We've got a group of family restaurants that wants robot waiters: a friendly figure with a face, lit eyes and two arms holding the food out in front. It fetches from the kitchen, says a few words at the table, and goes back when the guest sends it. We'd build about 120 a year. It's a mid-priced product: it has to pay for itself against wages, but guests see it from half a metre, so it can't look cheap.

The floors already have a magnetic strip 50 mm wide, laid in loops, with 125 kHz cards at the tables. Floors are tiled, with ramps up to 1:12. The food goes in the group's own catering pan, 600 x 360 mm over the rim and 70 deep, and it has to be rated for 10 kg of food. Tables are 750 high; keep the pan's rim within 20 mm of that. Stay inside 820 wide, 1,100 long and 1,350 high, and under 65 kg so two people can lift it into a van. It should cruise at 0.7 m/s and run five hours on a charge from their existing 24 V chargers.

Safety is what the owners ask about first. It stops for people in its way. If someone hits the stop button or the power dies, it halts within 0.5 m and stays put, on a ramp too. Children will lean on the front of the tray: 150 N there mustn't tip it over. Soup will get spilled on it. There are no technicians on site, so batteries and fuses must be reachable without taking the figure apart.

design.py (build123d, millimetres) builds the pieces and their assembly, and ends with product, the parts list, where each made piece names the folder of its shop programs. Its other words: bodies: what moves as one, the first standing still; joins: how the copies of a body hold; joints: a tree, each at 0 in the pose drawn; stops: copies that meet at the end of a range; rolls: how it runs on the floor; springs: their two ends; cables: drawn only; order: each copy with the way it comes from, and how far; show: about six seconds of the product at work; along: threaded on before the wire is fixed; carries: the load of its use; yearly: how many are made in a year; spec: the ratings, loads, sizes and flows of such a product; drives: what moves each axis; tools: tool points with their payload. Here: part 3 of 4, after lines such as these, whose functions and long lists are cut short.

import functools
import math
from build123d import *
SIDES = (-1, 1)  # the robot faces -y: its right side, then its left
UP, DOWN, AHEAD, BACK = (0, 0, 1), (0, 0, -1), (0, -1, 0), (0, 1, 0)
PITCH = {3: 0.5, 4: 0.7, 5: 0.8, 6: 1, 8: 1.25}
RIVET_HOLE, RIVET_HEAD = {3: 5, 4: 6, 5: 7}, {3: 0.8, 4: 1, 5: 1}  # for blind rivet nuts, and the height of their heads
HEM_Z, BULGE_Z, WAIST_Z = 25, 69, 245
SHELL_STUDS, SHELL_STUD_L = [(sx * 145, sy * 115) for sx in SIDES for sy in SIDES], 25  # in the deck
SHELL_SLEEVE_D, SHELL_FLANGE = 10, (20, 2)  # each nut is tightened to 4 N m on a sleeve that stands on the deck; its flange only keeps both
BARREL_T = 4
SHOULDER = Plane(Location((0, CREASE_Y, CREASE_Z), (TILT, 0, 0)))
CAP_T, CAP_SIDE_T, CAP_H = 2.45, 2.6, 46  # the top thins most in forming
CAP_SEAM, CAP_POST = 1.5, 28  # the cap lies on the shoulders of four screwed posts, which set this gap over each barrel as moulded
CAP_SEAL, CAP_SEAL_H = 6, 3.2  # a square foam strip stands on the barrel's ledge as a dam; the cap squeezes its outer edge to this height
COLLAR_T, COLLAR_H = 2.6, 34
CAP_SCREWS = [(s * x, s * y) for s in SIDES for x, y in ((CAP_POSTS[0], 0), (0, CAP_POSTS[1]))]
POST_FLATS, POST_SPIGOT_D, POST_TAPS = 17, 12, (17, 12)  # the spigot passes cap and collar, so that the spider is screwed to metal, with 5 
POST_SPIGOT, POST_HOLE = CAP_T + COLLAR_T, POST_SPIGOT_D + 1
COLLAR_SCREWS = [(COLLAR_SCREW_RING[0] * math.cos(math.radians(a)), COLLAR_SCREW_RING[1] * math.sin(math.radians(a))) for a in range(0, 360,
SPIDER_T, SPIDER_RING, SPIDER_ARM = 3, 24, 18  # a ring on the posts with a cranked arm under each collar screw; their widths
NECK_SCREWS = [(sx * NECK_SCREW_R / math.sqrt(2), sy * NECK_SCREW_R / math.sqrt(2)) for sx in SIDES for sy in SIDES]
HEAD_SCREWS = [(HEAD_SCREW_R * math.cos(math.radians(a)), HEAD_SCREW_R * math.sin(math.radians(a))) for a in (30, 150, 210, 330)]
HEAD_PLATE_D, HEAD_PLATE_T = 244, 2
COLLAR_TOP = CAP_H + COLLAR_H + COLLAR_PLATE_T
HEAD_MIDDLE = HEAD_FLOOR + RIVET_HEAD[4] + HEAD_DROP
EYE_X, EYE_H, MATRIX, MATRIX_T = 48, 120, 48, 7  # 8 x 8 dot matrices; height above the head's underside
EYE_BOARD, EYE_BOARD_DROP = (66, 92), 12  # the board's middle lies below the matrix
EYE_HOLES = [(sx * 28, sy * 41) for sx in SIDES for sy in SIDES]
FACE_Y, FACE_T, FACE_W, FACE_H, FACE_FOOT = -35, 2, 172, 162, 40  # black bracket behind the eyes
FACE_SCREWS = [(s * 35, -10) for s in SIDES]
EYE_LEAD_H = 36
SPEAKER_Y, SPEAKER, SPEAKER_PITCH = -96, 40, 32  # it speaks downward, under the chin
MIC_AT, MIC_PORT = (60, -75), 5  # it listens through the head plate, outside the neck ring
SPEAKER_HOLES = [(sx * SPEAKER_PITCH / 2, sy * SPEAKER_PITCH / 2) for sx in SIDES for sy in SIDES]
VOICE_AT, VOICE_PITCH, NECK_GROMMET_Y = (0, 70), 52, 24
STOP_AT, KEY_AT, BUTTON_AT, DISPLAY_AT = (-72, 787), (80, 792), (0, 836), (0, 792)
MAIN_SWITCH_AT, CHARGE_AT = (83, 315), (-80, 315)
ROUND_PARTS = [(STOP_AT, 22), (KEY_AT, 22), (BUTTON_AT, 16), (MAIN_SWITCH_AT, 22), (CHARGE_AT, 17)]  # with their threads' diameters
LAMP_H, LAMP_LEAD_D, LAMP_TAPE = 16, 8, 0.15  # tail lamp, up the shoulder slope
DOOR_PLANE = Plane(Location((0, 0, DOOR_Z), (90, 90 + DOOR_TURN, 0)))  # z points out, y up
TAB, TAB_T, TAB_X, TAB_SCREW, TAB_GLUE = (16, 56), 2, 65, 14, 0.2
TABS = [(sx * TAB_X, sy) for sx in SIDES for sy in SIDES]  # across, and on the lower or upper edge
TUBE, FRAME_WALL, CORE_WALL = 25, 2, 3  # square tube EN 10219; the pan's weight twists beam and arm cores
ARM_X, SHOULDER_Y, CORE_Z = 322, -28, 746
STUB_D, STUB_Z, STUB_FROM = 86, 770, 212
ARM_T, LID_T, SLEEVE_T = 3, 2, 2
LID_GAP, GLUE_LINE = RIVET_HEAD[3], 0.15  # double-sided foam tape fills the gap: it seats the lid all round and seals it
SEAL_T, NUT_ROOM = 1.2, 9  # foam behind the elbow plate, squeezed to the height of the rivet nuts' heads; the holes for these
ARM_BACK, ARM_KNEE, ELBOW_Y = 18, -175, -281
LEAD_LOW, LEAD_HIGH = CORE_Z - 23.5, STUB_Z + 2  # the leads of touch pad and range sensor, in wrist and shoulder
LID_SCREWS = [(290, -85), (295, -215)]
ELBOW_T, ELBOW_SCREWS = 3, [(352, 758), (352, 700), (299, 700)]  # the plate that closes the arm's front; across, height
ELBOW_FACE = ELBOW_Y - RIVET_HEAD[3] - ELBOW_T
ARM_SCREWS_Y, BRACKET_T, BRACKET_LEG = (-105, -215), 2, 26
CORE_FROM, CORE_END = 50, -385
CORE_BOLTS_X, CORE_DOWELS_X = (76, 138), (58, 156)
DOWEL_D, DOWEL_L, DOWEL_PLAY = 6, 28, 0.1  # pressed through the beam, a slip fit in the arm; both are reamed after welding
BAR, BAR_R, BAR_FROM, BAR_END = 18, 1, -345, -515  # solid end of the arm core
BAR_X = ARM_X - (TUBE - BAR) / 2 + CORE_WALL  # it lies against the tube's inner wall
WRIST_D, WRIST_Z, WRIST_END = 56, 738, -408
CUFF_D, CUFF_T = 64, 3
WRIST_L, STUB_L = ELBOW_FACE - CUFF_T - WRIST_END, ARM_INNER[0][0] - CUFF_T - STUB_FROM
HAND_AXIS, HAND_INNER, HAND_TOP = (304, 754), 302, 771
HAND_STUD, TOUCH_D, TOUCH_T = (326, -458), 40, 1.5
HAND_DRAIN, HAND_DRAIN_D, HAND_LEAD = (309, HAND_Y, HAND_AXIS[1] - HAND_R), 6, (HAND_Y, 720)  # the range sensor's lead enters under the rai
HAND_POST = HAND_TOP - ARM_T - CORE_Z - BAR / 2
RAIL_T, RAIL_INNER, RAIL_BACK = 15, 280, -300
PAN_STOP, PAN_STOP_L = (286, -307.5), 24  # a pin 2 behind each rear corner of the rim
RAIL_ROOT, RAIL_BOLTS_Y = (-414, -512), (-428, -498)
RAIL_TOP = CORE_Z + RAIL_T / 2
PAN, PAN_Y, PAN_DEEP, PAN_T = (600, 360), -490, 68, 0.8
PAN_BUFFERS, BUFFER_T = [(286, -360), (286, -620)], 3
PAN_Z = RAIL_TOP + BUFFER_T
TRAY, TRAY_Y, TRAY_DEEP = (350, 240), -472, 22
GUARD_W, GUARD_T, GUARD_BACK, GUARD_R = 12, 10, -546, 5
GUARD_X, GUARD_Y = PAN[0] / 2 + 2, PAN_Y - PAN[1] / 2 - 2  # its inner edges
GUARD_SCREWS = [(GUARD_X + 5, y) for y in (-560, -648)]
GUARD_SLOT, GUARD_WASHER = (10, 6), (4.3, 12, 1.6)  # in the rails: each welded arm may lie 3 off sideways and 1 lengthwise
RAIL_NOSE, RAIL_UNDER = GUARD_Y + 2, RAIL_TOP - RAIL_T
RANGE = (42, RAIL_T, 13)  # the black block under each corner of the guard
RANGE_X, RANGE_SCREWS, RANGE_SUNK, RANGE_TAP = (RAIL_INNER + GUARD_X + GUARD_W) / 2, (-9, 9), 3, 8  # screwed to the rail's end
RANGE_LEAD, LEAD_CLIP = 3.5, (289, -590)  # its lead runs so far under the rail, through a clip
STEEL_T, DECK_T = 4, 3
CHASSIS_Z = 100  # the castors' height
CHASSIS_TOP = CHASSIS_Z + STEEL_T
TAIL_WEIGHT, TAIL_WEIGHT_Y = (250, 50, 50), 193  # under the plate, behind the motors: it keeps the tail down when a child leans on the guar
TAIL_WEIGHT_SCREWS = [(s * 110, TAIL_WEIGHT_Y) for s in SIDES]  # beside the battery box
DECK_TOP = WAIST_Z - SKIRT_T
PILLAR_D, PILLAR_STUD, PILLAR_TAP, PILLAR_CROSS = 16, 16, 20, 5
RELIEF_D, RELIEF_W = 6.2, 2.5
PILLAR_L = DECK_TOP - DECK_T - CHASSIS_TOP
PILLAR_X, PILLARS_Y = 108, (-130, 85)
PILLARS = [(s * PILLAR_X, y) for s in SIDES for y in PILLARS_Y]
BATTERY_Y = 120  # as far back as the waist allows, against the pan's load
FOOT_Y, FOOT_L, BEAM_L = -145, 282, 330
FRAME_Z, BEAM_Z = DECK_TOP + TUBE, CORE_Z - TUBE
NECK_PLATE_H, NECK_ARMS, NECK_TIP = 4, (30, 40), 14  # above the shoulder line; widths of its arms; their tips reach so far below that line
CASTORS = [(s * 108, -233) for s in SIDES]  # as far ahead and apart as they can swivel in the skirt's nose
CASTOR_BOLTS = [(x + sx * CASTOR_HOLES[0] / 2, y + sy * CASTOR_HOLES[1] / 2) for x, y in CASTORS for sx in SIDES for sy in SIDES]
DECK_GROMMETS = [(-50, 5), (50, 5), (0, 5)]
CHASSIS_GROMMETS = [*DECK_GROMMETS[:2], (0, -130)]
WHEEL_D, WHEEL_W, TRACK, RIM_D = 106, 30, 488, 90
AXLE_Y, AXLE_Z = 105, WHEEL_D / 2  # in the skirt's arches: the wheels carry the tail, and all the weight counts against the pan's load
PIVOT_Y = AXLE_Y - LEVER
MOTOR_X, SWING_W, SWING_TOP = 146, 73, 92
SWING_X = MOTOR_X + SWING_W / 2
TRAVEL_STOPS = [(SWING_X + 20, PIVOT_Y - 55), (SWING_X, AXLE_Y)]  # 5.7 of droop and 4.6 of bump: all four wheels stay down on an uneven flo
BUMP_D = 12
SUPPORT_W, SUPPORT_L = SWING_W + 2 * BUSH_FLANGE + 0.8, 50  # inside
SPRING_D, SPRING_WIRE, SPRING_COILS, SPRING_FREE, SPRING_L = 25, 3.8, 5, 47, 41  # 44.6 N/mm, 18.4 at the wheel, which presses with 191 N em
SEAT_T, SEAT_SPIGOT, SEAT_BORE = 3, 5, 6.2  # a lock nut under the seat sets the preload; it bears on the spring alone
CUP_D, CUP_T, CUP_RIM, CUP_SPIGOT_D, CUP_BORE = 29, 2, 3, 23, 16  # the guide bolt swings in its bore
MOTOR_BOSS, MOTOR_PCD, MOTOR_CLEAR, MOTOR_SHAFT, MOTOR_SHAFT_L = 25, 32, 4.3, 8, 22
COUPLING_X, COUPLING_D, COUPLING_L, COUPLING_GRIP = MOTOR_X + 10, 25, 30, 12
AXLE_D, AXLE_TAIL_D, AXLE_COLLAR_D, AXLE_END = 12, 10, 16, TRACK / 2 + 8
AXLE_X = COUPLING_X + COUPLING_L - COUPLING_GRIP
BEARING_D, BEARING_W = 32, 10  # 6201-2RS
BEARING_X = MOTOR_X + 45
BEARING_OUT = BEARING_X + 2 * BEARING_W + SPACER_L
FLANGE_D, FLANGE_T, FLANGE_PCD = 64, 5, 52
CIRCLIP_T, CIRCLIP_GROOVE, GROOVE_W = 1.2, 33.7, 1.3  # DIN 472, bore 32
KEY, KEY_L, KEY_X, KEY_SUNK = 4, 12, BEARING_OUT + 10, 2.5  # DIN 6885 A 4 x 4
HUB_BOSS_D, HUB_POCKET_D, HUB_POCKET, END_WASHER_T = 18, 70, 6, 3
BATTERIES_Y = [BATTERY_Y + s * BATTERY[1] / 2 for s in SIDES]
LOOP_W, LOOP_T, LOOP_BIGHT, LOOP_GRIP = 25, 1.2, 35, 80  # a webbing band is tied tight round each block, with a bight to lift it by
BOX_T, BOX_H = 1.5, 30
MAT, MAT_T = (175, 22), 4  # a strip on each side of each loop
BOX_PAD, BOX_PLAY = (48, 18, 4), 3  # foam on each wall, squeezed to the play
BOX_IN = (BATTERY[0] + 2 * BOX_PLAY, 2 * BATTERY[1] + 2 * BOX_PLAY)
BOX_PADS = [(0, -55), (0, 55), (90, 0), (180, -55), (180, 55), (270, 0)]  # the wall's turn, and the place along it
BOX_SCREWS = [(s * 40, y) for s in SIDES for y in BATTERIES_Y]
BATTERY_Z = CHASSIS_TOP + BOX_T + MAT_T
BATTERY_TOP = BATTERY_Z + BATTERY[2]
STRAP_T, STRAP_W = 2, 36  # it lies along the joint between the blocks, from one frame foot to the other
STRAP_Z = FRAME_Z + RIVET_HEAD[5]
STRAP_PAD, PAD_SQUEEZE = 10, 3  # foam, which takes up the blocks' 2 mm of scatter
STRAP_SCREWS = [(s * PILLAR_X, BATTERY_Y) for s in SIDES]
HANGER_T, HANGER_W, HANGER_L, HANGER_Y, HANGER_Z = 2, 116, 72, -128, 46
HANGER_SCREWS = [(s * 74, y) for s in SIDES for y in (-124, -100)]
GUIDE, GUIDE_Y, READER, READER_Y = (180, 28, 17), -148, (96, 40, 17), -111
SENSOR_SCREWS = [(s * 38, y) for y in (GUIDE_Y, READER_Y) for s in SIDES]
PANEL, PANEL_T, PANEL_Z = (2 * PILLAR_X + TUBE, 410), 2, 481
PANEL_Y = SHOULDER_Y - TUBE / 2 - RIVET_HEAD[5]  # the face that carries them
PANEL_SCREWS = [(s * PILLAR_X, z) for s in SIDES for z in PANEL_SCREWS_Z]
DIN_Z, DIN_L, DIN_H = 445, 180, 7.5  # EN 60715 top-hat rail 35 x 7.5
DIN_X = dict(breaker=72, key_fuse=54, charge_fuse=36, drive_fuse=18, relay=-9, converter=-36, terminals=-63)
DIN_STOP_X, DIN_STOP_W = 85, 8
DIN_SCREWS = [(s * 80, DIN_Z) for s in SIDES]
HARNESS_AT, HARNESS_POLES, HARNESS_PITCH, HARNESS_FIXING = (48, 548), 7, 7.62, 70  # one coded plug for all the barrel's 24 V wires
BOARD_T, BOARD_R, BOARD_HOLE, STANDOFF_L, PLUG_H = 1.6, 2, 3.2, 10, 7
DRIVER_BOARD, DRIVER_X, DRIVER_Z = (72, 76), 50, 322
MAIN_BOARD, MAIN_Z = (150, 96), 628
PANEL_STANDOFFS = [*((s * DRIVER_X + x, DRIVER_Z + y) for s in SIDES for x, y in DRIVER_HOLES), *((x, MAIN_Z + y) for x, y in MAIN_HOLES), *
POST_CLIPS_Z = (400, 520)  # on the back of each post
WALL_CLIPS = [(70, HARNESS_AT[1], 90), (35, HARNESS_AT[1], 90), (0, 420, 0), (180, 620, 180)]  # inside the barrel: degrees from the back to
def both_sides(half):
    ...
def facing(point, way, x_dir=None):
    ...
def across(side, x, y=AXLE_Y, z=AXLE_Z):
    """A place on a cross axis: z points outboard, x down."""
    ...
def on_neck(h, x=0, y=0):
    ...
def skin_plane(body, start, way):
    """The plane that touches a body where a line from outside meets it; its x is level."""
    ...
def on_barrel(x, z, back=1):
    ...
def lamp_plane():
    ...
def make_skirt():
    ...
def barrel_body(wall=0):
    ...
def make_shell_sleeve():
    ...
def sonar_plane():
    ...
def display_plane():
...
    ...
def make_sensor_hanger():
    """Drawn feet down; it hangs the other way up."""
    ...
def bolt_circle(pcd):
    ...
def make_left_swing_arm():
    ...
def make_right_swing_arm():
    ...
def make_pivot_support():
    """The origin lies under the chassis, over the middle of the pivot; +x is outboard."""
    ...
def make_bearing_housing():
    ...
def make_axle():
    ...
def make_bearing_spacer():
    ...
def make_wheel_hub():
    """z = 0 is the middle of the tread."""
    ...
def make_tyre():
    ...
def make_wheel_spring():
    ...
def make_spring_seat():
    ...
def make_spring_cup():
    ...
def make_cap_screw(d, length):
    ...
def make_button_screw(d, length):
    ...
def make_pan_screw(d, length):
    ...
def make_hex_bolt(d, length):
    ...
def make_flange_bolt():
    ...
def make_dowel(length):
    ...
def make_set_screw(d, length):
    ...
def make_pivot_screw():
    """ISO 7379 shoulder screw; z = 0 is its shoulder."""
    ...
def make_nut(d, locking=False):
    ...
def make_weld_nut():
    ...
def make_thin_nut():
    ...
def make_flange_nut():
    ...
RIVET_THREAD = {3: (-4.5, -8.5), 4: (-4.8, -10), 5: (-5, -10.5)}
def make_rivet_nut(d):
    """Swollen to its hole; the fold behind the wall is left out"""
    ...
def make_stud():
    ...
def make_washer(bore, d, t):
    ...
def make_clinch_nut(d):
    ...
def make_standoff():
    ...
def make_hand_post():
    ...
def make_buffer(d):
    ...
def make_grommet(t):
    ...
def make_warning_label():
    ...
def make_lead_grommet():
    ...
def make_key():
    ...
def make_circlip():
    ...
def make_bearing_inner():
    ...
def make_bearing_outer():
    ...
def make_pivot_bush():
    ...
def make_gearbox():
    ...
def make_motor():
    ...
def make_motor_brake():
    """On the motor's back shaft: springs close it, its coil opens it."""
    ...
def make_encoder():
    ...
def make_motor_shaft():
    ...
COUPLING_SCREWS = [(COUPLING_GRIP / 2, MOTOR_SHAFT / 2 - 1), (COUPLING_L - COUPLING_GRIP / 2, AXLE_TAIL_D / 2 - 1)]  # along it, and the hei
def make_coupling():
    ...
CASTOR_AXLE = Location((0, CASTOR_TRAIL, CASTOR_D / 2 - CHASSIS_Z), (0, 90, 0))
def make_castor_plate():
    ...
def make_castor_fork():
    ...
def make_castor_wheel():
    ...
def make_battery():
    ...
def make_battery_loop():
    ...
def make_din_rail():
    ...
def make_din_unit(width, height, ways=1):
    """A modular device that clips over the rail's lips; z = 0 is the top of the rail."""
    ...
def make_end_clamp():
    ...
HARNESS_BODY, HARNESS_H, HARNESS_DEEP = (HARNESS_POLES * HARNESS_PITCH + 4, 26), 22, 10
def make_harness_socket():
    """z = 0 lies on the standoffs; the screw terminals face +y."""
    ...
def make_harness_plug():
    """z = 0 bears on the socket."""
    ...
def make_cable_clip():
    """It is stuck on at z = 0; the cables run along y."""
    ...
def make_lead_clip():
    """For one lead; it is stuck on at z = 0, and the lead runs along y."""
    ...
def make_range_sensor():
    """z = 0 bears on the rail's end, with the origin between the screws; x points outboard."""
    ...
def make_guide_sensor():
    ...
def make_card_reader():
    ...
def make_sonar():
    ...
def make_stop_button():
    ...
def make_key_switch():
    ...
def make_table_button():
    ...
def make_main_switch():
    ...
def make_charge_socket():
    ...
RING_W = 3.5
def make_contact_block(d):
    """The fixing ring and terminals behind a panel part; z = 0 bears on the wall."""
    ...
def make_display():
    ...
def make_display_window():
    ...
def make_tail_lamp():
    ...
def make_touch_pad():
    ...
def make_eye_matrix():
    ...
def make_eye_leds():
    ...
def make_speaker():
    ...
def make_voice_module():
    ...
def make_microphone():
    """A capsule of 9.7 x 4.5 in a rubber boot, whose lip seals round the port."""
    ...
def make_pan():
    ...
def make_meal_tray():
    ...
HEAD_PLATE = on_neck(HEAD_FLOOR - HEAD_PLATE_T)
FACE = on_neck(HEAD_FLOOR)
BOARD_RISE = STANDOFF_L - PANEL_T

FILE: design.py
EYE_BOARDS = [FACE * face_plane(STANDOFF_L - FACE_T).location * Pos(s * EYE_X, EYE_H - EYE_BOARD_DROP, 0) for s in SIDES]
SPEAKER_AT = FACE * Pos(0, SPEAKER_Y)
VOICE = HEAD_PLATE * Pos(*VOICE_AT, STANDOFF_L)
LAMP = SHOULDER.location * lamp_plane().location * Pos(0, 0, LAMP_TAPE)
FLIP = Rot(0, 180, 0)
SHELL_TOP = WAIST_Z + BARREL_T
SPRING_TOP = SWING_TOP - STEEL_T - CUP_T
SPRING_FOOT = SPRING_TOP - SPRING_L
CORE_BOLTS, CORE_DOWELS = ([(s * x, SHOULDER_Y) for s in SIDES for x in places] for places in (CORE_BOLTS_X, CORE_DOWELS_X))
BATTERIES = [Location((0, y, BATTERY_Z), (0, 0, 180 * k)) for k, y in enumerate(BATTERIES_Y)]
POST_FOOT = CAP_H - CAP_T - CAP_POST
COVER_SCREWS = [(s * ARM_X, y) for s in SIDES for y in ARM_SCREWS_Y]
RANGE_SENSORS = [facing((s * RANGE_X, RAIL_NOSE, CORE_Z), AHEAD, (s, 0, 0)) for s in SIDES]
MOTORS = [across(s, MOTOR_X) * Rot(0, 0, -90 * s) for s in SIDES]  # their x points ahead, the way that the leads leave


def behind(place):
    """Where a fixing ring bears: it bridges the hollow of the barrel's wall."""
    plane, rim = on_barrel(*place), dict(ROUND_PARTS)[place] / 2 + RING_W
    hits = [skin_plane(barrel_body(BARREL_T), plane.from_local_coords((s * rim, 0, 10)), -plane.z_dir).origin for s in SIDES]
    return plane.location * Pos(0, 0, min(plane.to_local_coords(hit).Z for hit in hits))


def on_panel(x, z, h=0):
    """So far out from the board panel's face; y points down."""
    return facing((x, PANEL_Y + h, z), BACK, (1, 0, 0))


def driver_place(s):
    return on_panel(s * DRIVER_X, DRIVER_Z, BOARD_RISE) * Rot(0, 0, 180)


def post_clip(s, z):
    return facing((s * PILLAR_X, SHOULDER_Y + TUBE / 2, z), BACK, (1, 0, 0))


@functools.cache
def wall_clip(bearing, z, turn):
    out = Vector(BACK).rotate(Axis.Z, bearing)
    return skin_plane(barrel_body(BARREL_T), out * 500 + Vector(0, 0, z), -out).location * FLIP * Location((0, 0, GLUE_LINE), (0, 0, turn))


def at(places, z, turn=Location()):
    return [Pos(x, y, z) * turn for x, y in places]


def each_side(x, y=AXLE_Y, z=AXLE_Z, pattern=((0, 0),), turn=Location()):
    return [across(s, x, y, z) * Pos(*p) * turn for s in SIDES for p in pattern]


if __name__ == "__main__":
    assembly = Compound(children=[
        Location((0, 0, CHASSIS_Z)) * make_chassis_plate(),  # Chassis plate-1
        Location((0, TAIL_WEIGHT_Y, CHASSIS_Z)) * make_tail_weight(),  # Tail weight-1
        *[p * make_button_screw(6, 16) for p in at(TAIL_WEIGHT_SCREWS, CHASSIS_TOP)],  # Tail weight screw
        *[p * make_castor_plate() for p in at(CASTORS, CHASSIS_Z)],  # Castor plate
        *[p * make_castor_fork() for p in at(CASTORS, CHASSIS_Z)],  # Castor fork
        *[p * make_castor_wheel() for p in at(CASTORS, CHASSIS_Z, CASTOR_AXLE)],  # Castor wheel
        *[p * make_flange_bolt() for p in at(CASTOR_BOLTS, CHASSIS_Z - 2.5, FLIP)],  # Castor screw
        *[p * make_weld_nut() for p in at(CASTOR_BOLTS, CHASSIS_TOP)],  # Castor nut
        Location() * make_right_swing_arm(),  # Right swing arm-1
        Location() * make_left_swing_arm(),  # Left swing arm-1
        *[p * make_pivot_bush() for s in SIDES for p in (across(s, MOTOR_X, PIVOT_Y) * FLIP, across(s, MOTOR_X + SWING_W, PIVOT_Y))],  # Pivot bush
        *[Location((s * SWING_X, PIVOT_Y, CHASSIS_Z), (0, 0, 90 - 90 * s)) * make_pivot_support() for s in SIDES],  # Pivot support
        *[p * make_cap_screw(4, 8) for p in at(SUPPORT_HOLES, CHASSIS_TOP)],  # Support screw
        *[p * make_pivot_screw() for p in each_side(SWING_X + SUPPORT_W / 2, PIVOT_Y, turn=FLIP)],  # Pivot screw
        *[p * make_nut(8, True) for p in each_side(SWING_X + SUPPORT_W / 2 + STEEL_T, PIVOT_Y)],  # Pivot nut
        *[Location((s * x, y, CHASSIS_Z)) * make_buffer(BUMP_D) for s in SIDES for x, y in TRAVEL_STOPS],  # Travel stop
        *[p * make_hex_bolt(6, 80) for p in at(GUIDE_BOLTS, CHASSIS_TOP)],  # Guide bolt
        *[p * make_spring_cup() for p in at(GUIDE_BOLTS, SPRING_TOP + CUP_T)],  # Spring cup
        *[p * make_wheel_spring() for p in at(GUIDE_BOLTS, SPRING_FOOT)],  # Wheel spring
        *[p * make_spring_seat() for p in at(GUIDE_BOLTS, SPRING_FOOT, FLIP)],  # Spring seat
        *[p * make_nut(6, True) for p in at(GUIDE_BOLTS, SPRING_FOOT - SEAT_T, FLIP)],  # Spring nut
        *[p * make_gearbox() for p in each_side(MOTOR_X)],  # Gearbox
        *[p * make_motor() for p in MOTORS],  # Motor
        *[p * make_motor_brake() for p in MOTORS],  # Motor brake
        *[p * make_encoder() for p in MOTORS],  # Encoder
        *[p * make_motor_shaft() for p in each_side(MOTOR_X)],  # Motor shaft
        *[p * make_cap_screw(4, 10) for p in each_side(MOTOR_X + STEEL_T, pattern=bolt_circle(MOTOR_PCD))],  # Motor screw
        *[p * make_coupling() for p in each_side(COUPLING_X)],  # Coupling
        *[facing((s * (COUPLING_X + x), AXLE_Y, AXLE_Z - flat - 8), DOWN) * make_set_screw(4, 8) for s in SIDES for x, flat in COUPLING_SCREWS],  # Set screw
        *[p * make_bearing_housing() for p in each_side(MOTOR_X + SWING_W)],  # Bearing housing
        *[p * make_button_screw(4, 10) for p in each_side(MOTOR_X + SWING_W + FLANGE_T, pattern=bolt_circle(FLANGE_PCD))],  # Housing screw
        *[across(s, x) * make_bearing_outer() for s in SIDES for x in (BEARING_X, BEARING_OUT - BEARING_W)],  # Bearing outer ring
        *[across(s, x) * make_bearing_inner() for s in SIDES for x in (BEARING_X, BEARING_OUT - BEARING_W)],  # Bearing inner ring
        *[p * make_bearing_spacer() for p in each_side(BEARING_X + BEARING_W)],  # Bearing spacer
        *[p * make_circlip() for p in each_side(BEARING_OUT + GROOVE_W - CIRCLIP_T)],  # Circlip
        *[p * make_axle() for p in each_side(AXLE_X)],  # Axle
        *[p * make_key() for p in each_side(KEY_X, pattern=[(AXLE_D / 2 - KEY_SUNK, 0)])],  # Key
        *[p * make_wheel_hub() for p in each_side(TRACK / 2)],  # Wheel hub
        *[p * make_tyre() for p in each_side(TRACK / 2)],  # Tyre
        *[p * make_washer(6.4, 17, END_WASHER_T) for p in each_side((TRACK + WHEEL_W) / 2 - HUB_POCKET)],  # Wheel washer
        *[p * make_button_screw(6, 16) for p in each_side((TRACK + WHEEL_W) / 2 - HUB_POCKET + END_WASHER_T)],  # Wheel screw
        Location((0, HANGER_Y, CHASSIS_Z)) * FLIP * make_sensor_hanger(),  # Sensor hanger-1
        *[p * make_cap_screw(5, 10) for p in at(HANGER_SCREWS, CHASSIS_Z - HANGER_T, FLIP)],  # Hanger screw
        *[p * make_clinch_nut(4) for p in at(SENSOR_SCREWS, HANGER_Z + HANGER_T)],  # Sensor nut
        Location((0, GUIDE_Y, HANGER_Z)) * make_guide_sensor(),  # Guide sensor-1
        Location((0, READER_Y, HANGER_Z)) * make_card_reader(),  # Card reader-1
        *[p * make_button_screw(4, 25) for p in at(SENSOR_SCREWS, HANGER_Z - GUIDE[2], FLIP)],  # Sensor screw
        *[p * make_grommet(STEEL_T) for p in (*at(CHASSIS_GROMMETS, CHASSIS_Z), on_neck(NECK_PLATE_H, 0, NECK_GROMMET_Y))],  # Thick grommet
        Location((0, BATTERY_Y, CHASSIS_TOP)) * make_battery_box(),  # Battery box-1
        *[p * make_button_screw(4, 6) for p in at(BOX_SCREWS, CHASSIS_TOP + BOX_T)],  # Box screw
        *[Location((0, y + s * (LOOP_W + MAT[1] + 2) / 2, CHASSIS_TOP + BOX_T)) * make_battery_mat() for y in BATTERIES_Y for s in SIDES],  # Battery mat
        *[Location((0, BATTERY_Y, CHASSIS_TOP + BOX_H - BOX_PAD[1] / 2 - 1), (0, 0, turn)) * Location((along, BOX_IN[turn % 180 == 0] / 2, 0), (90, 0, 0)) * make_box_pad() for turn, along in BOX_PADS],  # Box pad
        *[p * make_battery() for p in BATTERIES],  # Battery
        *[p * make_battery_loop() for p in BATTERIES],  # Battery loop
        *[p * make_pillar() for p in at(PILLARS, CHASSIS_TOP)],  # Pillar
        *[p * make_nut(8, True) for p in at(PILLARS, CHASSIS_Z, FLIP)],  # Pillar nut
        Location((0, 0, DECK_TOP - DECK_T)) * make_middle_deck(),  # Middle deck-1
        *[p * make_stud() for p in at(SHELL_STUDS, DECK_TOP - DECK_T)],  # Shell stud
        *[p * make_grommet(DECK_T) for p in (*at(DECK_GROMMETS, DECK_TOP - DECK_T), on_neck(CAP_H + COLLAR_H, 0, NECK_GROMMET_Y))],  # Grommet
        *[p * make_rivet_nut(5) for p in at(STRAP_SCREWS, FRAME_Z) + [on_panel(x, z, RIVET_HEAD[5]) * FLIP for x, z in PANEL_SCREWS]],  # Frame nut
        Location((0, BATTERY_Y, STRAP_Z)) * make_battery_strap(),  # Battery strap-1
        Location((0, BATTERY_Y, BATTERY_TOP - PAD_SQUEEZE)) * make_strap_pad(),  # Strap pad-1
        *[p * make_cap_screw(5, 16) for p in at(STRAP_SCREWS, STRAP_Z + STRAP_T)],  # Strap screw
        on_panel(0, PANEL_Z, -PANEL_T) * make_board_panel(),  # Board panel-1
        *[on_panel(x, z, -PANEL_T) * FLIP * make_cap_screw(5, 16) for x, z in PANEL_SCREWS],  # Panel screw
        *[on_panel(x, z, -PANEL_T) * FLIP * make_clinch_nut(4) for x, z in DIN_SCREWS],  # Rail nut
        *[on_panel(x, z, -PANEL_T) * make_standoff() for x, z in PANEL_STANDOFFS],  # Panel standoff
        on_panel(0, DIN_Z) * make_din_rail(),  # Mounting rail-1
        *[on_panel(x, z, 1) * make_button_screw(4, 8) for x, z in DIN_SCREWS],  # Mounting rail screw
        on_panel(DIN_X["breaker"], DIN_Z, DIN_H) * make_din_unit(18, 66),  # Circuit breaker-1

        *[on_panel(DIN_X[k], DIN_Z, DIN_H) * make_din_unit(18, 58) for k in ("drive_fuse", "charge_fuse")],  # Fuse holder
        on_panel(DIN_X["key_fuse"], DIN_Z, DIN_H) * make_din_unit(18, 58),  # Key fuse holder-1
        *[on_panel(s * DIN_STOP_X, DIN_Z, DIN_H) * make_end_clamp() for s in SIDES],  # End clamp
        on_panel(DIN_X["relay"], DIN_Z, DIN_H) * make_din_unit(36, 62, 4),  # Drive relay-1
        on_panel(DIN_X["converter"], DIN_Z, DIN_H) * make_din_unit(18, 54, 2),  # Converter-1
        on_panel(DIN_X["terminals"], DIN_Z, DIN_H) * make_din_unit(36, 48, 4),  # Terminal block-1
        *[driver_place(s) * make_driver_board() for s in SIDES],  # Driver board
        on_panel(0, MAIN_Z, BOARD_RISE) * make_main_board(),  # Main board-1
        on_panel(*HARNESS_AT, BOARD_RISE) * make_harness_socket(),  # Harness socket-1
        on_panel(*HARNESS_AT, BOARD_RISE + HARNESS_H) * make_harness_plug(),  # Harness plug-1
        *[on_panel(x, z, BOARD_RISE + BOARD_T) * make_pan_screw(3, 6) for x, z in PANEL_STANDOFFS],  # Board screw
        *[Location((s * PILLAR_X, FOOT_Y, DECK_TOP + TUBE / 2), (0, 0, 90)) * make_frame_foot() for s in SIDES],  # Frame foot
        *[facing((s * PILLAR_X, SHOULDER_Y, FRAME_Z), (0, 1, 0), UP) * make_frame_post() for s in SIDES],  # Frame post
        Location((-BEAM_L / 2, SHOULDER_Y, BEAM_Z)) * make_shoulder_beam(),  # Shoulder beam-1
        facing((0, SHOULDER_Y, BEAM_Z + TUBE / 2), (-1, 0, 0), UP) * make_neck_tube(),  # Neck tube-1
        on_neck(NECK_PLATE_H) * make_neck_plate(),  # Neck plate-1
        *[p * make_bolt_sleeve() for p in at(PILLARS, DECK_TOP) + at(CORE_BOLTS, CORE_Z - TUBE / 2)],  # Bolt sleeve
        *[p * make_tapped_sleeve() for p in at(CORE_BOLTS, BEAM_Z - TUBE / 2)],  # Tapped sleeve
        *[p * make_dowel(DOWEL_L) for p in at(CORE_DOWELS, BEAM_Z - TUBE / 2)],  # Shoulder dowel
        *[p * make_cap_screw(8, 45) for p in at(PILLARS, FRAME_Z)],  # Frame screw
        *[p * make_cable_clip() for p in [post_clip(s, z) for s in SIDES for z in POST_CLIPS_Z] + [wall_clip(*place) for place in WALL_CLIPS]],  # Cable clip
        Location() * make_skirt(),  # Skirt-1
        Location() * make_barrel(),  # Barrel-1
        *[p * make_shell_sleeve() for p in at(SHELL_STUDS, DECK_TOP)],  # Shell sleeve
        *[p * make_flange_nut() for p in at(SHELL_STUDS, SHELL_TOP + SHELL_FLANGE[1])],  # Shell nut
        *[tab_place(*tab) * make_door_tab() for tab in TABS],  # Door tab
        *[tab_place(*tab) * Pos(0, TAB_SCREW, -TAB_T) * FLIP * make_clinch_nut(4) for tab in TABS],  # Door nut
        DOOR_PLANE.location * make_door(),  # Door-1
        *[DOOR_PLANE.location * door_screw(*tab) * make_button_screw(4, 8) for tab in TABS],  # Door screw
        sonar_plane().location * make_sonar(),  # Ultrasonic sensor-1
        on_barrel(*STOP_AT).location * make_stop_button(),  # Stop button-1
        behind(STOP_AT) * make_contact_block(22),  # Stop contacts-1
        on_barrel(*KEY_AT).location * make_key_switch(),  # Key switch-1
        behind(KEY_AT) * make_contact_block(22),  # Key contacts-1
        on_barrel(*BUTTON_AT).location * make_table_button(),  # Table button-1
        behind(BUTTON_AT) * make_contact_block(16),  # Button contacts-1
        on_barrel(*MAIN_SWITCH_AT).location * make_main_switch(),  # Main switch-1
        behind(MAIN_SWITCH_AT) * make_contact_block(22),  # Main contacts-1
        on_barrel(*CHARGE_AT).location * make_charge_socket(),  # Charge socket-1
        behind(CHARGE_AT) * make_contact_block(17),  # Socket terminals-1
        display_plane().location * make_display(),  # Display-1
        display_plane().location * make_display_window(),  # Display window-1
        *[facing((s * CORE_FROM, SHOULDER_Y, CORE_Z), (0, 0, s), (s, 0, 0)) * make_shoulder_tube() for s in SIDES],  # Shoulder tube
        *[facing((s * ARM_X, CORE_END, CORE_Z), (0, 0, s), (0, 1, 0)) * make_arm_tube() for s in SIDES],  # Arm tube
        *[facing((s * ARM_X, SHOULDER_Y, CORE_Z), (-s, 1, 0), (s, 1, 0)) * Pos(0, 0, -STEEL_T / 2) * make_knee_plate() for s in SIDES],  # Knee plate
        *[Location((s * BAR_X, 0, CORE_Z), (0, 90 - 90 * s, 0)) * make_wrist_bar() for s in SIDES],  # Wrist bar
        *[p * make_screw_sleeve() for p in at(COVER_SCREWS, CORE_Z - TUBE / 2)],  # Screw sleeve
        *[p * make_cap_screw(8, 45) for p in at(CORE_BOLTS, CORE_Z + TUBE / 2)],  # Shoulder bolt
        Location() * make_right_arm_cover(),  # Right arm cover-1
        Location() * make_left_arm_cover(),  # Left arm cover-1
        *[Location((s * ARM_X, sum(ARM_SCREWS_Y) / 2, CORE_Z - TUBE / 2), (0, 0, 90 - 90 * s)) * make_cover_bracket() for s in SIDES],  # Cover bracket
        *[p * make_clinch_nut(5) for p in at(COVER_SCREWS, CORE_Z - TUBE / 2 - BRACKET_T, FLIP)],  # Cover nut
        *[p * make_button_screw(5, 30) for p in at(COVER_SCREWS, CORE_Z + TUBE / 2)],  # Cover screw
        Location() * make_right_arm_lid(),  # Right arm lid-1
        Location() * make_left_arm_lid(),  # Left arm lid-1
        Location() * make_right_lid_tape(),  # Right lid tape-1
        Location() * make_left_lid_tape(),  # Left lid tape-1
        *[lid_plane(y).location * Pos(s * x, 0, 0) * make_pan_screw(3, 12) for s in SIDES for x, y in LID_SCREWS],  # Lid screw
        *[lid_plane(y).location * Pos(s * x, 0, -LID_T - LID_GAP) * make_rivet_nut(3) for s in SIDES for x, y in LID_SCREWS],  # Lid nut
        *[p * make_shoulder_sleeve() for p in each_side(STUB_FROM, SHOULDER_Y, STUB_Z)],  # Shoulder sleeve
        *[p * make_shoulder_plate() for p in each_side(STUB_FROM + STUB_L, SHOULDER_Y, STUB_Z)],  # Shoulder plate
        *[facing((s * x, ELBOW_Y, z), AHEAD) * make_rivet_nut(3) for s in SIDES for x, z in ELBOW_SCREWS],  # Elbow nut
        *[facing((s * ARM_X, ELBOW_FACE + ELBOW_T / 2, WRIST_Z), (0, -s, 0), (s, 0, 0)) * make_elbow_plate() for s in SIDES],  # Elbow plate
        *[facing((s * ARM_X, ELBOW_FACE + ELBOW_T + SEAL_T / 2, WRIST_Z), (0, -s, 0), (s, 0, 0)) * make_elbow_seal() for s in SIDES],  # Elbow seal
        *[facing((s * x, ELBOW_FACE, z), AHEAD) * make_pan_screw(3, 12) for s in SIDES for x, z in ELBOW_SCREWS],  # Elbow screw
        *[facing((s * ARM_X, ELBOW_FACE, WRIST_Z), AHEAD, DOWN) * make_cuff() for s in SIDES],  # Cuff
        *[p * make_lead_grommet() for s in SIDES for p in (across(s, STUB_FROM + STUB_L, SHOULDER_Y, LEAD_HIGH), facing((s * ARM_X, ELBOW_FACE - CUFF_T, LEAD_LOW), BACK), across(s, HAND_INNER + ARM_T, *HAND_LEAD) * FLIP)],  # Lead grommet
        *[facing((s * ARM_X, ELBOW_FACE - CUFF_T, WRIST_Z), AHEAD, DOWN) * make_wrist_sleeve() for s in SIDES],  # Wrist sleeve
        *[Location((s * HAND_STUD[0], HAND_STUD[1], CORE_Z + BAR / 2)) * make_hand_post() for s in SIDES],  # Hand post
        Location() * make_right_hand(),  # Right hand-1
        Location() * make_left_hand(),  # Left hand-1
        *[facing((s * HAND_INNER, sum(RAIL_ROOT) / 2, CORE_Z), (-s, 0, 0), (0, -s, 0)) * make_hand_seal() for s in SIDES],  # Hand seal
        *[Location((s * HAND_STUD[0], HAND_STUD[1], HAND_TOP)) * make_button_screw(5, 8) for s in SIDES],  # Hand screw
        *[Location((s * HAND_STUD[0], HAND_STUD[1], HAND_TOP), (0, 0, 90 - 90 * s)) * make_touch_pad() for s in SIDES],  # Touch pad
        *[Location((0, 0, CORE_Z), (0, 90 - 90 * s, 0)) * make_pan_rail() for s in SIDES],  # Pan rail
        *[across(s, RAIL_INNER, y, CORE_Z) * FLIP * make_button_screw(6, 50) for s in SIDES for y in RAIL_BOLTS_Y],  # Pan rail screw
        *[Location((s * PAN_STOP[0], PAN_STOP[1], RAIL_UNDER)) * make_dowel(PAN_STOP_L) for s in SIDES],  # Pan stop
        *[p * make_range_sensor() for p in RANGE_SENSORS],  # Range sensor
        *[p * Pos(x, 0, RANGE[2] - RANGE_SUNK) * make_pan_screw(3, 16) for p in RANGE_SENSORS for x in RANGE_SCREWS],  # Range screw
        *[Pos(s * LEAD_CLIP[0], LEAD_CLIP[1], RAIL_UNDER) * FLIP * make_lead_clip() for s in SIDES],  # Lead clip
        Location((0, 0, RAIL_TOP)) * make_rim_guard(),  # Rim guard-1
        Location((0, GUARD_Y - GUARD_W / 2, RAIL_TOP + GUARD_T)) * make_warning_label(),  # Warning label-1
        *[p * make_washer(*GUARD_WASHER) for p in at(both_sides(GUARD_SCREWS), RAIL_UNDER, FLIP)],  # Guard washer
        *[p * make_button_screw(4, 25) for p in at(both_sides(GUARD_SCREWS), RAIL_UNDER - GUARD_WASHER[2], FLIP)],  # Guard screw
        *[p * make_buffer(10) for p in at(both_sides(PAN_BUFFERS), RAIL_TOP, FLIP)],  # Pan buffer
        Location((0, PAN_Y, PAN_Z)) * make_pan(),  # Pan-1
        Location((0, TRAY_Y, PAN_Z - PAN_DEEP + PAN_T + TRAY_DEEP)) * make_meal_tray(),  # Meal tray-1
        *[on_neck(NECK_PLATE_H, *p) * FLIP * make_hex_bolt(6, 25) for p in CAP_SCREWS],  # Post bolt
        *[on_neck(POST_FOOT, *p) * FLIP * make_thin_nut() for p in CAP_SCREWS],  # Post nut
        *[on_neck(POST_FOOT, *p) * make_cap_post() for p in CAP_SCREWS],  # Cap post
        SHOULDER.location * make_cap_seal(),  # Cap seal-1
        SHOULDER.location * make_shoulder_cap(),  # Shoulder cap-1
        LAMP * make_tail_lamp(),  # Tail lamp-1
        on_neck(CAP_H) * make_collar(),  # Collar-1
        on_neck(CAP_H + COLLAR_T) * make_collar_spider(),  # Collar spider-1
        *[on_neck(CAP_H + COLLAR_H - SPIDER_T, *p) * FLIP * make_clinch_nut(4) for p in COLLAR_SCREWS],  # Spider nut
        *[on_neck(CAP_H + COLLAR_T + SPIDER_T, *p) * make_button_screw(6, 12) for p in CAP_SCREWS],  # Spider screw
        on_neck(CAP_H + COLLAR_H) * make_collar_plate(),  # Collar plate-1
        *[on_neck(COLLAR_TOP, *p) * make_button_screw(4, 10) for p in COLLAR_SCREWS],  # Collar screw
        on_neck(COLLAR_TOP) * make_neck_ring(),  # Neck ring-1
        *[on_neck(CAP_H + COLLAR_H, *p) * FLIP * make_cap_screw(4, 30) for p in NECK_SCREWS],  # Neck screw
        HEAD_PLATE * make_head_plate(),  # Head plate-1
        *[p * make_clinch_nut(4) for p in [FACE * Pos(*q) for q in NECK_SCREWS] + [HEAD_PLATE * Pos(*q) * FLIP for q in FACE_SCREWS]],  # Head plate nut
        *[p * make_grommet(HEAD_PLATE_T) for p in (HEAD_PLATE * Pos(0, NECK_GROMMET_Y), FACE * face_plane(-FACE_T).location * Pos(-EYE_X, EYE_LEAD_H))],  # Thin grommet
        *[HEAD_PLATE * Pos(VOICE_AT[0] + s * VOICE_PITCH / 2, VOICE_AT[1]) * make_standoff() for s in SIDES],  # Voice standoff
        VOICE * make_voice_module(),  # Voice module-1
        *[VOICE * Pos(s * VOICE_PITCH / 2, 0, BOARD_T) * make_pan_screw(3, 6) for s in SIDES],  # Voice screw
        FACE * make_eye_bracket(),  # Eye bracket-1
        *[FACE * Pos(x, y, FACE_T) * make_button_screw(4, 8) for x, y in FACE_SCREWS],  # Eye bracket screw
        *[b * Pos(x, y, -STANDOFF_L) * make_standoff() for b in EYE_BOARDS for x, y in EYE_HOLES],  # Eye standoff
        *[b * make_eye_board() for b in EYE_BOARDS],  # Eye board
        *[b * Pos(0, EYE_BOARD_DROP, BOARD_T) * make_eye_matrix() for b in EYE_BOARDS],  # Eye matrix
        *[b * Pos(0, EYE_BOARD_DROP, BOARD_T) * make_eye_leds() for b in EYE_BOARDS],  # Eye LED
        *[b * Pos(x, y, BOARD_T) * make_pan_screw(3, 6) for b in EYE_BOARDS for x, y in EYE_HOLES],  # Eye screw
        FACE * Pos(*MIC_AT) * make_microphone(),  # Microphone-1
        SPEAKER_AT * make_speaker(),  # Speaker-1
        *[SPEAKER_AT * Pos(x, y, -HEAD_PLATE_T) * FLIP * make_pan_screw(3, 8) for x, y in SPEAKER_HOLES],  # Speaker screw
        *[SPEAKER_AT * Pos(x, y, 2) * make_nut(3) for x, y in SPEAKER_HOLES],  # Speaker nut
        on_neck(HEAD_MIDDLE) * make_head(),  # Head-1
        *[FACE * Pos(x, y, RIVET_HEAD[4]) * FLIP * make_rivet_nut(4) for x, y in HEAD_SCREWS],  # Head nut
        *[HEAD_PLATE * Pos(*p) * FLIP * make_button_screw(4, 16) for p in HEAD_SCREWS],  # Head screw
        on_neck(HEAD_MIDDLE) * VISOR_PLANE.location * make_visor(),  # Visor-1
    ])


# ======== The product
def made(name, material, finish, **more):
    return {name: {"folder": name.lower().replace(" ", "_"), "material": material, "finish": finish, **more}}


def bought(name, finish, material, grams, **more):
    return {"bought": name, "finish": finish, "material": material, "grams": grams, **more}


def thread(d, start, end, male=False, pitch=None):
    return {"male": male, "d": d, "pitch": pitch or PITCH[d], "from": list(start), "to": list(end)}


def panel_part(front, back, name, d, finish, grams, pitch=1):
    """A panel part and the fixing ring with terminals that is screwed on behind."""
    return {front: bought(name, finish, "PA6", grams, threads=[thread(d, (0, 0, 0), (0, 0, -16), True, pitch)]),
            back: bought(name, "black plastic", "PA6", grams, threads=[thread(d, (0, 0, 0), (0, 0, -14), False, pitch)])}


def many(name, count, first=1):
    return [f"{name}-{k}" for k in range(first, first + count)]


def sided(s, name, each=1):
    return many(name, each, 1 + each * (s > 0))


def one(s, name):
    return sided(s, name)[0]


def handed(s, name):
    return f"{HAND[s].capitalize()} {name}-1"


def put(copies, way=None, travel=0, **more):
    step = {"put": [copies] if isinstance(copies, str) else copies, **more}
    return {**step, "from": list(way), "travel": travel} if way else step


def group(name, steps):
    return {"group": name, "steps": steps}


def joined(copies, host, how):
    return [[copy, host, how] for copy in copies]


def way_of(location, local=UP):
    return tuple((location * Pos(*local)).position - location.position)


def swing_to(y):
    """The angle at which the swing arm's back meets the rounded edge of a travel stop."""
    out, up = abs(y - PIVOT_Y) + BUMP_D / 2 - 1, CHASSIS_Z - BUFFER_T + 1 - AXLE_Z
    return math.degrees(math.acos((SWING_TOP + 1 - AXLE_Z) / math.hypot(out, up)) - math.atan(out / up))


def rivet_nut(d, grip, metal, grams):
    return bought(f"blind rivet nut M{d}, flat head, sheet {grip}, {metal}", metal, metal, grams, threads=[thread(d, *((0, 0, z) for z in RIVET_THREAD[d]))])


def point_of(location, *local):
    return tuple((location * Pos(*local)).position)


HAND = {-1: "right", 1: "left"}
NECK_UP, NECK_DOWN, NECK_AHEAD, NECK_BACK = (way_of(FACE, v) for v in (UP, DOWN, AHEAD, BACK))
SILVER, STEEL, ALLOY, SHEET_ALLOY, RUBBER = "#b9bcc0 paint", "mild steel S235", "aluminium 6061-T6", "aluminium 5052-H32", "rubber EPDM"
SHELL = "PA6"  # a rotomoulding grade: stiff enough for rivet nuts, and it takes glue and paint. The mouldings are conditioned to room moisture before they are trimmed
GEARMOTOR = "planetary gear motor 42 mm, 24 V, 25 W, 20:1, 150 rpm, 1.47 N m, with encoder and spring-applied brake 0.12 N m, 24 V 3.5 W"
CASTOR = "plate castor with swivel, wheel 75 x 25 polyurethane, 100 high, offset 24, 75 kg"
MATRIX_UNIT = "LED dot matrix 8 x 8, 48 mm, red, 2 V 20 mA"
DISPLAY_UNIT = "panel LED display, 3 digits, red, 5 V 0.3 W, clip-in"
DROOP, SWING = (swing_to(y) for _, y in TRAVEL_STOPS)

# Screws that have no nylon-insert nut are bought with a nylon locking patch.
STANDARD = {
    "ISO4762 M8x45": ["Frame screw", "Shoulder bolt"], "ISO4762 M5x10": ["Hanger screw"], "ISO4762 M5x16": ["Strap screw", "Panel screw"],
    "ISO4762 M4x8": ["Support screw"], "ISO4762 M4x10": ["Motor screw"], "ISO4762 M4x30": ["Neck screw"], "ISO4017 M6x80": ["Guide bolt"], "ISO4017 M6x25": ["Post bolt"], "ISO4026 M4x8": ["Set screw"],
    "ISO7380 M6x12": ["Spider screw"], "ISO7380 M6x16": ["Wheel screw", "Tail weight screw"], "ISO7380 M6x50": ["Pan rail screw"], "ISO7380 M5x8": ["Hand screw"], "ISO7380 M5x30": ["Cover screw"],
    "ISO7380 M4x6": ["Box screw"], "ISO7380 M4x8": ["Mounting rail screw", "Eye bracket screw", "Door screw"], "ISO7380 M4x10": ["Collar screw", "Housing screw"], "ISO7380 M4x16": ["Head screw"], "ISO7380 M4x25": ["Sensor screw", "Guard screw"],
    "ISO7045 M3x6": ["Board screw", "Voice screw", "Eye screw"], "ISO7045 M3x8": ["Speaker screw"], "ISO7045 M3x12": ["Lid screw", "Elbow screw"], "ISO7045 M3x16": ["Range screw"],
    "ISO4032 M3": ["Speaker nut"], "ISO4035 M6": ["Post nut"], "ISO7040 M8": ["Pivot nut", "Pillar nut"], "ISO7040 M6": ["Spring nut"],
    "CLINCH M5": ["Cover nut"], "CLINCH M4": ["Sensor nut", "Rail nut", "Spider nut", "Head plate nut", "Door nut"], f"STUD M5x{SHELL_STUD_L}": ["Shell stud"],
    "STANDOFF M3x10": ["Panel standoff", "Voice standoff", "Eye standoff"], "ISO2338 6x28": ["Shoulder dowel"], "ISO2338 6x24": ["Pan stop"],
    "FOOT 12x3": ["Travel stop"], "FOOT 10x3": ["Pan buffer"], "BEARING 6201": ["Bearing outer ring", "Bearing inner ring"],
}

PIECES = {
    **made("Skirt", SHELL, "#8a1430 paint"), **made("Barrel", SHELL, SILVER), **made("Head", SHELL, SILVER, inside="black paint"),
    **made("Shoulder cap", "ABS", SILVER), **made("Collar", "ABS", SILVER), **made("Door", "ABS", SILVER), **made("Door tab", SHEET_ALLOY, SILVER), **made("Visor", "acrylic", "#7a1408 clear"),
    **made("Collar plate", SHEET_ALLOY, SILVER), **made("Head plate", SHEET_ALLOY, SILVER), **made("Neck ring", ALLOY, SILVER),
    **made("Collar spider", SHEET_ALLOY, "aluminium"), **made("Eye bracket", SHEET_ALLOY, "black paint"), **made("Shell sleeve", ALLOY, "aluminium"),
    **made("Cap post", ALLOY, "aluminium", threads=[thread(6, (0, 0, 0), (0, 0, POST_TAPS[0])), thread(6, (0, 0, CAP_POST + POST_SPIGOT), (0, 0, CAP_POST + POST_SPIGOT - POST_TAPS[1]))]),
    **made("Right lid tape", "foam", "grey foam"), **made("Left lid tape", "foam", "grey foam"), **made("Elbow seal", "foam", "grey foam"), **made("Hand seal", "foam", "grey foam"),
    **{k: v for side in ("Right", "Left") for name, material, finish in (("arm cover", SHELL, SILVER), ("hand", SHELL, SILVER), ("arm lid", SHEET_ALLOY, SILVER)) for k, v in made(f"{side} {name}", material, finish).items()},
    **made("Shoulder sleeve", ALLOY, SILVER), **made("Shoulder plate", SHEET_ALLOY, SILVER), **made("Wrist sleeve", ALLOY, SILVER), **made("Cuff", SHEET_ALLOY, SILVER), **made("Elbow plate", SHEET_ALLOY, SILVER),
    **made("Cover bracket", SHEET_ALLOY, "aluminium"), **made("Pan rail", ALLOY, "black anodised aluminium"), **made("Rim guard", ALLOY, "black anodised aluminium"),
    **{k: v for name in ("Chassis plate", "Frame foot", "Frame post", "Shoulder beam", "Neck tube", "Neck plate", "Shoulder tube", "Arm tube", "Wrist bar", "Knee plate", "Bolt sleeve", "Tapped sleeve", "Screw sleeve", "Battery box", "Battery strap", "Tail weight") for k, v in made(name, STEEL, "dark grey paint").items()},
    **made("Middle deck", SHEET_ALLOY, "aluminium"), **made("Board panel", SHEET_ALLOY, "aluminium"), **made("Sensor hanger", SHEET_ALLOY, "aluminium"),
    **made("Pillar", "free-cutting steel 11SMnPb30", "zinc steel", threads=[thread(8, (0, 0, -RELIEF_W), (0, 0, -PILLAR_STUD), True), thread(8, (0, 0, PILLAR_L), (0, 0, PILLAR_L - PILLAR_TAP))]),
    **{k: v for s in SIDES for k, v in made(f"{HAND[s].capitalize()} swing arm", STEEL, "zinc steel").items()},
    **made("Pivot support", STEEL, "zinc steel"), **made("Bearing housing", ALLOY, "aluminium"), **made("Axle", "steel C45", "blackened steel"),
    **made("Bearing spacer", "free-cutting steel 11SMnPb30", "blackened steel"), **made("Spring seat", "free-cutting steel 11SMnPb30", "zinc steel"), **made("Spring cup", "free-cutting steel 11SMnPb30", "zinc steel"),
    **made("Wheel hub", ALLOY, "aluminium"), **made("Tyre", "TPU", "#c8501e plastic"), **made("Wheel spring", "spring steel", "blackened steel"),
    **made("Battery mat", RUBBER, "black rubber"), **made("Strap pad", "foam", "black foam"), **made("Box pad", "foam", "black foam"),
    **made("Main board", "FR4", "green"), **made("Driver board", "FR4", "green"), **made("Eye board", "FR4", "black"),
    **{name: {"bought": size} for size, names in STANDARD.items() for name in names},
    "Gearbox": bought(GEARMOTOR, "steel", "steel and zinc", 290, threads=[thread(4, (x, y, 0), (x, y, -8)) for x, y in bolt_circle(MOTOR_PCD)]),
    "Motor": bought(GEARMOTOR, "grey zinc steel", "zinc steel", 360), "Motor brake": bought(GEARMOTOR, "blackened steel", "steel", 150), "Encoder": bought(GEARMOTOR, "black plastic", "ABS", 20),
    "Motor shaft": bought(GEARMOTOR, "steel", "steel C45", 12),
    "Coupling": bought("flexible Oldham coupling 25 x 30, bores 8 and 10, 4 N m, offset to 1 mm", "aluminium", "aluminium", 34, threads=[thread(4, (COUPLING_D / 2, 0, z), (flat + 1, 0, z)) for z, flat in COUPLING_SCREWS]),
    "Castor plate": bought(CASTOR, "zinc steel", "zinc steel", 153), "Castor fork": bought(CASTOR, "zinc steel", "zinc steel", 194), "Castor wheel": bought(CASTOR, "grey", "polyurethane", 87),
    "Castor nut": bought("hexagon weld nut DIN 929 M6, collar for hole 8", "dark grey paint", "steel", 2.8, threads=[thread(6, (0, 0, 0), (0, 0, 5))]),
    "Castor screw": bought("hex flange bolt M6 x 16, class 8.8, zinc plated, DIN 6921", "zinc steel", "steel", 7.5, threads=[thread(6, (0, 0, 0), (0, 0, -16), True)]),
    "Pivot screw": bought("shoulder screw ISO 7379 10 x 80, M8", "blackened steel", "steel", 64, threads=[thread(8, (0, 0, 0), (0, 0, -13), True)]),
    "Pivot bush": bought("flanged plain bush 10 x 12 x 7, flange 18, plastic", "dark grey plastic", "filled pa6 with solid lubricant", 0.6),
    "Circlip": bought("bore circlip DIN 472 32 x 1.2, groove 33.7 x 1.3", "blackened steel", "spring steel", 2.2, flexible=True),
    "Key": bought("parallel key DIN 6885 A 4 x 4 x 12", "steel", "steel C45", 1.4),
    "Wheel washer": bought("thick washer DIN 7349 M6, 6.4 x 17 x 3", "zinc steel", "steel", 4.6),
    "Shell nut": bought("flange nut M5 with nylon insert, zinc plated, DIN 6926", "zinc steel", "steel", 2.2, threads=[thread(5, (0, 0, 0), (0, 0, 7.1))]),
    "Lid nut": rivet_nut(3, "2-3.5", "aluminium", 0.3), "Elbow nut": rivet_nut(3, "2-3.5", "aluminium", 0.3), "Head nut": rivet_nut(4, "2.5-4.5", "aluminium", 0.6), "Frame nut": rivet_nut(5, "0.5-3", "zinc steel", 2),
    "Hand post": bought(f"hexagon spacer M5 x {HAND_POST:g}, male and female", "zinc steel", "steel", 5, threads=[thread(5, (0, 0, 0), (0, 0, -8), True), thread(5, (0, 0, HAND_POST), (0, 0, HAND_POST - 8))]),
    "Guard washer": bought("thick washer DIN 7349 M4, 4.3 x 12 x 1.6", "zinc steel", "steel", 1.2),
    "Warning label": bought("self-adhesive label 180 x 10, printed: please do not lean here", "white plastic", "PC", 0.6),
    "Cap seal": bought(f"self-adhesive closed-cell foam strip {CAP_SEAL} x {CAP_SEAL}, laid as a ring with its ends glued", "grey foam", "foam", 12),
    **{name: bought(f"push-in cable grommet, hole 25, bore 19, panel {t}", "black rubber", "rubber", 3) for name, t in (("Thick grommet", STEEL_T), ("Grommet", DECK_T), ("Thin grommet", HEAD_PLATE_T))},
    "Lead grommet": bought("push-in cable grommet, hole 13, bore 10, panel 3", "black rubber", "rubber", 0.6),
    "Battery": bought("sealed lead-acid traction battery 12 V 22 Ah, 181 x 77 x 167", "black plastic", "ABS", 6200),
    "Battery loop": bought("polyester webbing band 25 x 1.2 with a sewn-on hand loop, drawn tight as a tie", "#d8a010 fabric", "fabric", 18),
    "Mounting rail": bought(f"top-hat rail EN 60715 35 x 7.5, {DIN_L} long", "zinc steel", "zinc steel", 61),
    "Circuit breaker": bought("DC circuit breaker 1 pole 16 A, rail clip", "white plastic", "PA6", 110),
    "Fuse holder": bought("fuse holder 10 x 38 with 10 A fuse, rail clip", "light grey plastic", "PA6", 60),
    "Key fuse holder": bought("fuse holder 10 x 38 with 2 A fuse, rail clip", "light grey plastic", "PA6", 60),
    "End clamp": bought("end clamp for top-hat rail 35, 8 wide, rail clip", "grey plastic", "PA6", 9),
    "Harness socket": bought("coded terminal header, 7 poles, pitch 7.62, 20 A, with screw flanges", "#2e7d32 plastic", "PA6", 35),
    "Harness plug": bought("coded terminal plug, 7 poles, pitch 7.62, 20 A, with a locking clip", "#2e7d32 plastic", "PA6", 30),
    "Cable clip": bought("self-adhesive cable clip 16 x 16, nylon, with a latch that opens", "black plastic", "PA6", 1.8),
    "Lead clip": bought("self-adhesive cable clip 10 x 10 for one lead of 4, nylon, with a latch that opens", "black plastic", "PA6", 0.3),
    "Drive relay": bought("contactor relay, 24 V DC coil 3 W, 4 NO 25 A, rail clip", "blue plastic", "PA6", 210),
    "Converter": bought("DC converter 24 V to 5 V 3 A, fused, rail clip", "dark grey plastic", "PA6", 70),
    "Terminal block": bought("distribution terminal block 4 x 2 ways 32 A, rail clip", "grey plastic", "PA6", 80),
    "Guide sensor": bought("magnetic strip guide sensor bar, 5 V 0.5 W, serial", "black plastic", "ABS", 140),
    "Card reader": bought("RFID floor card reader 125 kHz, 5 V 0.5 W", "dark grey plastic", "ABS", 90),
    "Ultrasonic sensor": bought("ultrasonic range sensor, two 16 mm transducers, 5 V 15 mA", "black plastic", "ABS", 14),
    "Range sensor": bought("time-of-flight range sensor in a sealed case, 8 x 8 zones over 70 degrees, to 2 m, 5 V 0.3 W, with a round socket", "black plastic", "ABS", 12),
    **panel_part("Stop button", "Stop contacts", "emergency stop button 22 mm, 40 mm head, twist release, 1 NC, 24 V 6 A", 22, "#c0281e plastic", 25, 1.5),
    **panel_part("Key switch", "Key contacts", "panel key switch 22 mm, 2 positions, maintained, 1 NO, 24 V 6 A", 22, "chrome", 29, 1.5),
    **panel_part("Table button", "Button contacts", "panel push button 16 mm, 1 NO, 24 V 1 A", 16, "black plastic", 6),
    **panel_part("Main switch", "Main contacts", "rocker switch with 22 mm stem, 24 V 20 A", 22, "black plastic", 18),
    **panel_part("Charge socket", "Socket terminals", "circular panel socket 17 mm, 2 female contacts 29 V 10 A, and 1 NC switch that the plug opens", 17, "dark grey plastic", 12),
    "Display": bought(DISPLAY_UNIT, "black plastic", "ABS", 22), "Display window": bought(DISPLAY_UNIT, "#e01818 plastic", "acrylic", 1),
    "Tail lamp": bought("LED marker lamp, red, 5 V 0.1 W, self-adhesive", "#ff3020 plastic", "PC", 6),
    "Touch pad": bought("capacitive touch sensor pad 40 mm, 5 V 2 mA, self-adhesive, with a 3-way socket", "#c8ccd0 plastic", "PC", 4),
    "Eye matrix": bought(MATRIX_UNIT, "black plastic", "ABS", 16), "Eye LED": bought(MATRIX_UNIT, "#ff2a10 plastic", "PC", 2),
    "Speaker": bought("voice loudspeaker in a square frame of 40, 8 ohm, 3 W", "black", "steel", 32),
    "Voice module": bought("voice recognition and playback module, 5 V 3 W", "#1a3a8a plastic", "FR4", 14),
    "Microphone": bought("electret microphone 9.7 x 4.5 in a self-adhesive rubber boot, 2 V 0.5 mA", "black rubber", "rubber", 1.5),
    "Pan": bought("catering pan 600 x 360 x 70, deep-drawn", "stainless steel", "stainless steel 304", 1950),
    "Meal tray": bought("meal tray 350 x 240 x 25, deep-drawn", "stainless steel", "stainless steel 304", 640, prop=True),
}

def drive_steps(s):
    out, inward = (s, 0, 0), (-s, 0, 0)
    bearings = list(zip(sided(s, "Bearing outer ring", 2), sided(s, "Bearing inner ring", 2)))
    return [
        group(f"{HAND[s]} axle", [put(one(s, "Axle")), put(list(bearings[0]), out, 70), put(one(s, "Bearing spacer"), out, 60)]),
        group(f"{HAND[s]} hub", [put(one(s, "Bearing housing")), put(list(bearings[1]), out, 20), put(one(s, "Circlip"), out, 10), put(f"@{HAND[s]} axle", inward, 70), put(one(s, "Key"), DOWN, 40)]),
        group(f"{HAND[s]} wheel", [put(one(s, "Wheel hub")), put(one(s, "Tyre"), out, 35)]),
        group(f"{HAND[s]} drive", [
            put(handed(s, "swing arm")), put(sided(s, "Pivot bush", 2)[0], inward, 10), put(sided(s, "Pivot bush", 2)[1], out, 10),
            put([one(s, n) for n in ("Gearbox", "Motor", "Motor brake", "Encoder", "Motor shaft")], inward, 30), put(sided(s, "Motor screw", 4), out, 12),
            put(one(s, "Coupling"), out, 70), put(sided(s, "Set screw", 2)[0], DOWN, 30), put(f"@{HAND[s]} hub", out, 50), put(sided(s, "Housing screw", 4), out, 45),
            put(sided(s, "Set screw", 2)[1], DOWN, 30), put(f"@{HAND[s]} wheel", out, 40), put(one(s, "Wheel washer"), out, 10), put(one(s, "Wheel screw"), out, 20),
            put(one(s, "Pivot support"), UP, 70), put(one(s, "Pivot screw"), inward, 130), put(one(s, "Pivot nut"), out, 20)]),
    ]


def core_sleeves(s):
    return many("Bolt sleeve", 2, 6 + s)


def arm_steps(s):
    inward, grommets = (-s, 0, 0), sided(s, "Lead grommet", 3)
    return [
        group(f"{HAND[s]} core", [put(one(s, "Arm tube")), put(one(s, "Knee plate"), BACK, 40), put(one(s, "Shoulder tube"), inward, 40), put(one(s, "Wrist bar"), AHEAD, 50), put(core_sleeves(s) + sided(s, "Screw sleeve", 2), UP, 30)]),
        group(f"{HAND[s]} bracket", [put(one(s, "Cover bracket")), put(sided(s, "Cover nut", 2), DOWN, 30)]),
        group(f"{HAND[s]} shoulder", [put(one(s, "Shoulder plate")), put(one(s, "Shoulder sleeve"), inward, 10), put(grommets[0], (s, 0, 0), 10)]),
        group(f"{HAND[s]} wrist", [put(one(s, "Cuff")), put(one(s, "Wrist sleeve"), AHEAD, 10), put(one(s, "Elbow plate"), BACK, 10), put(grommets[1], BACK, 10), put(one(s, "Elbow seal"), BACK, 10)]),
        group(f"{HAND[s]} rail", [put(one(s, "Pan rail")), put(one(s, "Pan stop"), UP, 20), put(one(s, "Range sensor"), AHEAD, 20), put(sided(s, "Range screw", 2), AHEAD, 20), put(one(s, "Lead clip"), DOWN, 10)]),
        group(f"{HAND[s]} arm", [
            put(handed(s, "arm cover")), put(f"@{HAND[s]} bracket", path=[[-6 * s, 0, 0], [0, 0, 110]]), put(sided(s, "Elbow nut", 3), AHEAD, 15),
            *[put(copy, tuple(lid_plane(y).z_dir), 15) for copy, (_, y) in zip(sided(s, "Lid nut", 2), LID_SCREWS)],
            put(f"@{HAND[s]} core", UP, 90), put(sided(s, "Cover screw", 2), UP, 90), put(f"@{HAND[s]} shoulder", inward, 240), put(f"@{HAND[s]} wrist", AHEAD, 240), put(sided(s, "Elbow screw", 3), AHEAD, 20), put(one(s, "Hand post"), UP, 20),
            put(handed(s, "hand"), path=[[0, -40, 0], [0, 0, 6], [0, -120, 0]]), put(one(s, "Hand screw"), UP, 30), put(one(s, "Touch pad"), UP, 10), put([grommets[2], one(s, "Hand seal")], inward, 10),
            put(handed(s, "lid tape"), UP, 60), put(handed(s, "arm lid"), UP, 60), *[put(copy, tuple(lid_plane(y).z_dir), 20) for copy, (_, y) in zip(sided(s, "Lid screw", 2), LID_SCREWS)],
            put(f"@{HAND[s]} rail", inward, 40), put(sided(s, "Pan rail screw", 2), inward, 55)]),
    ]
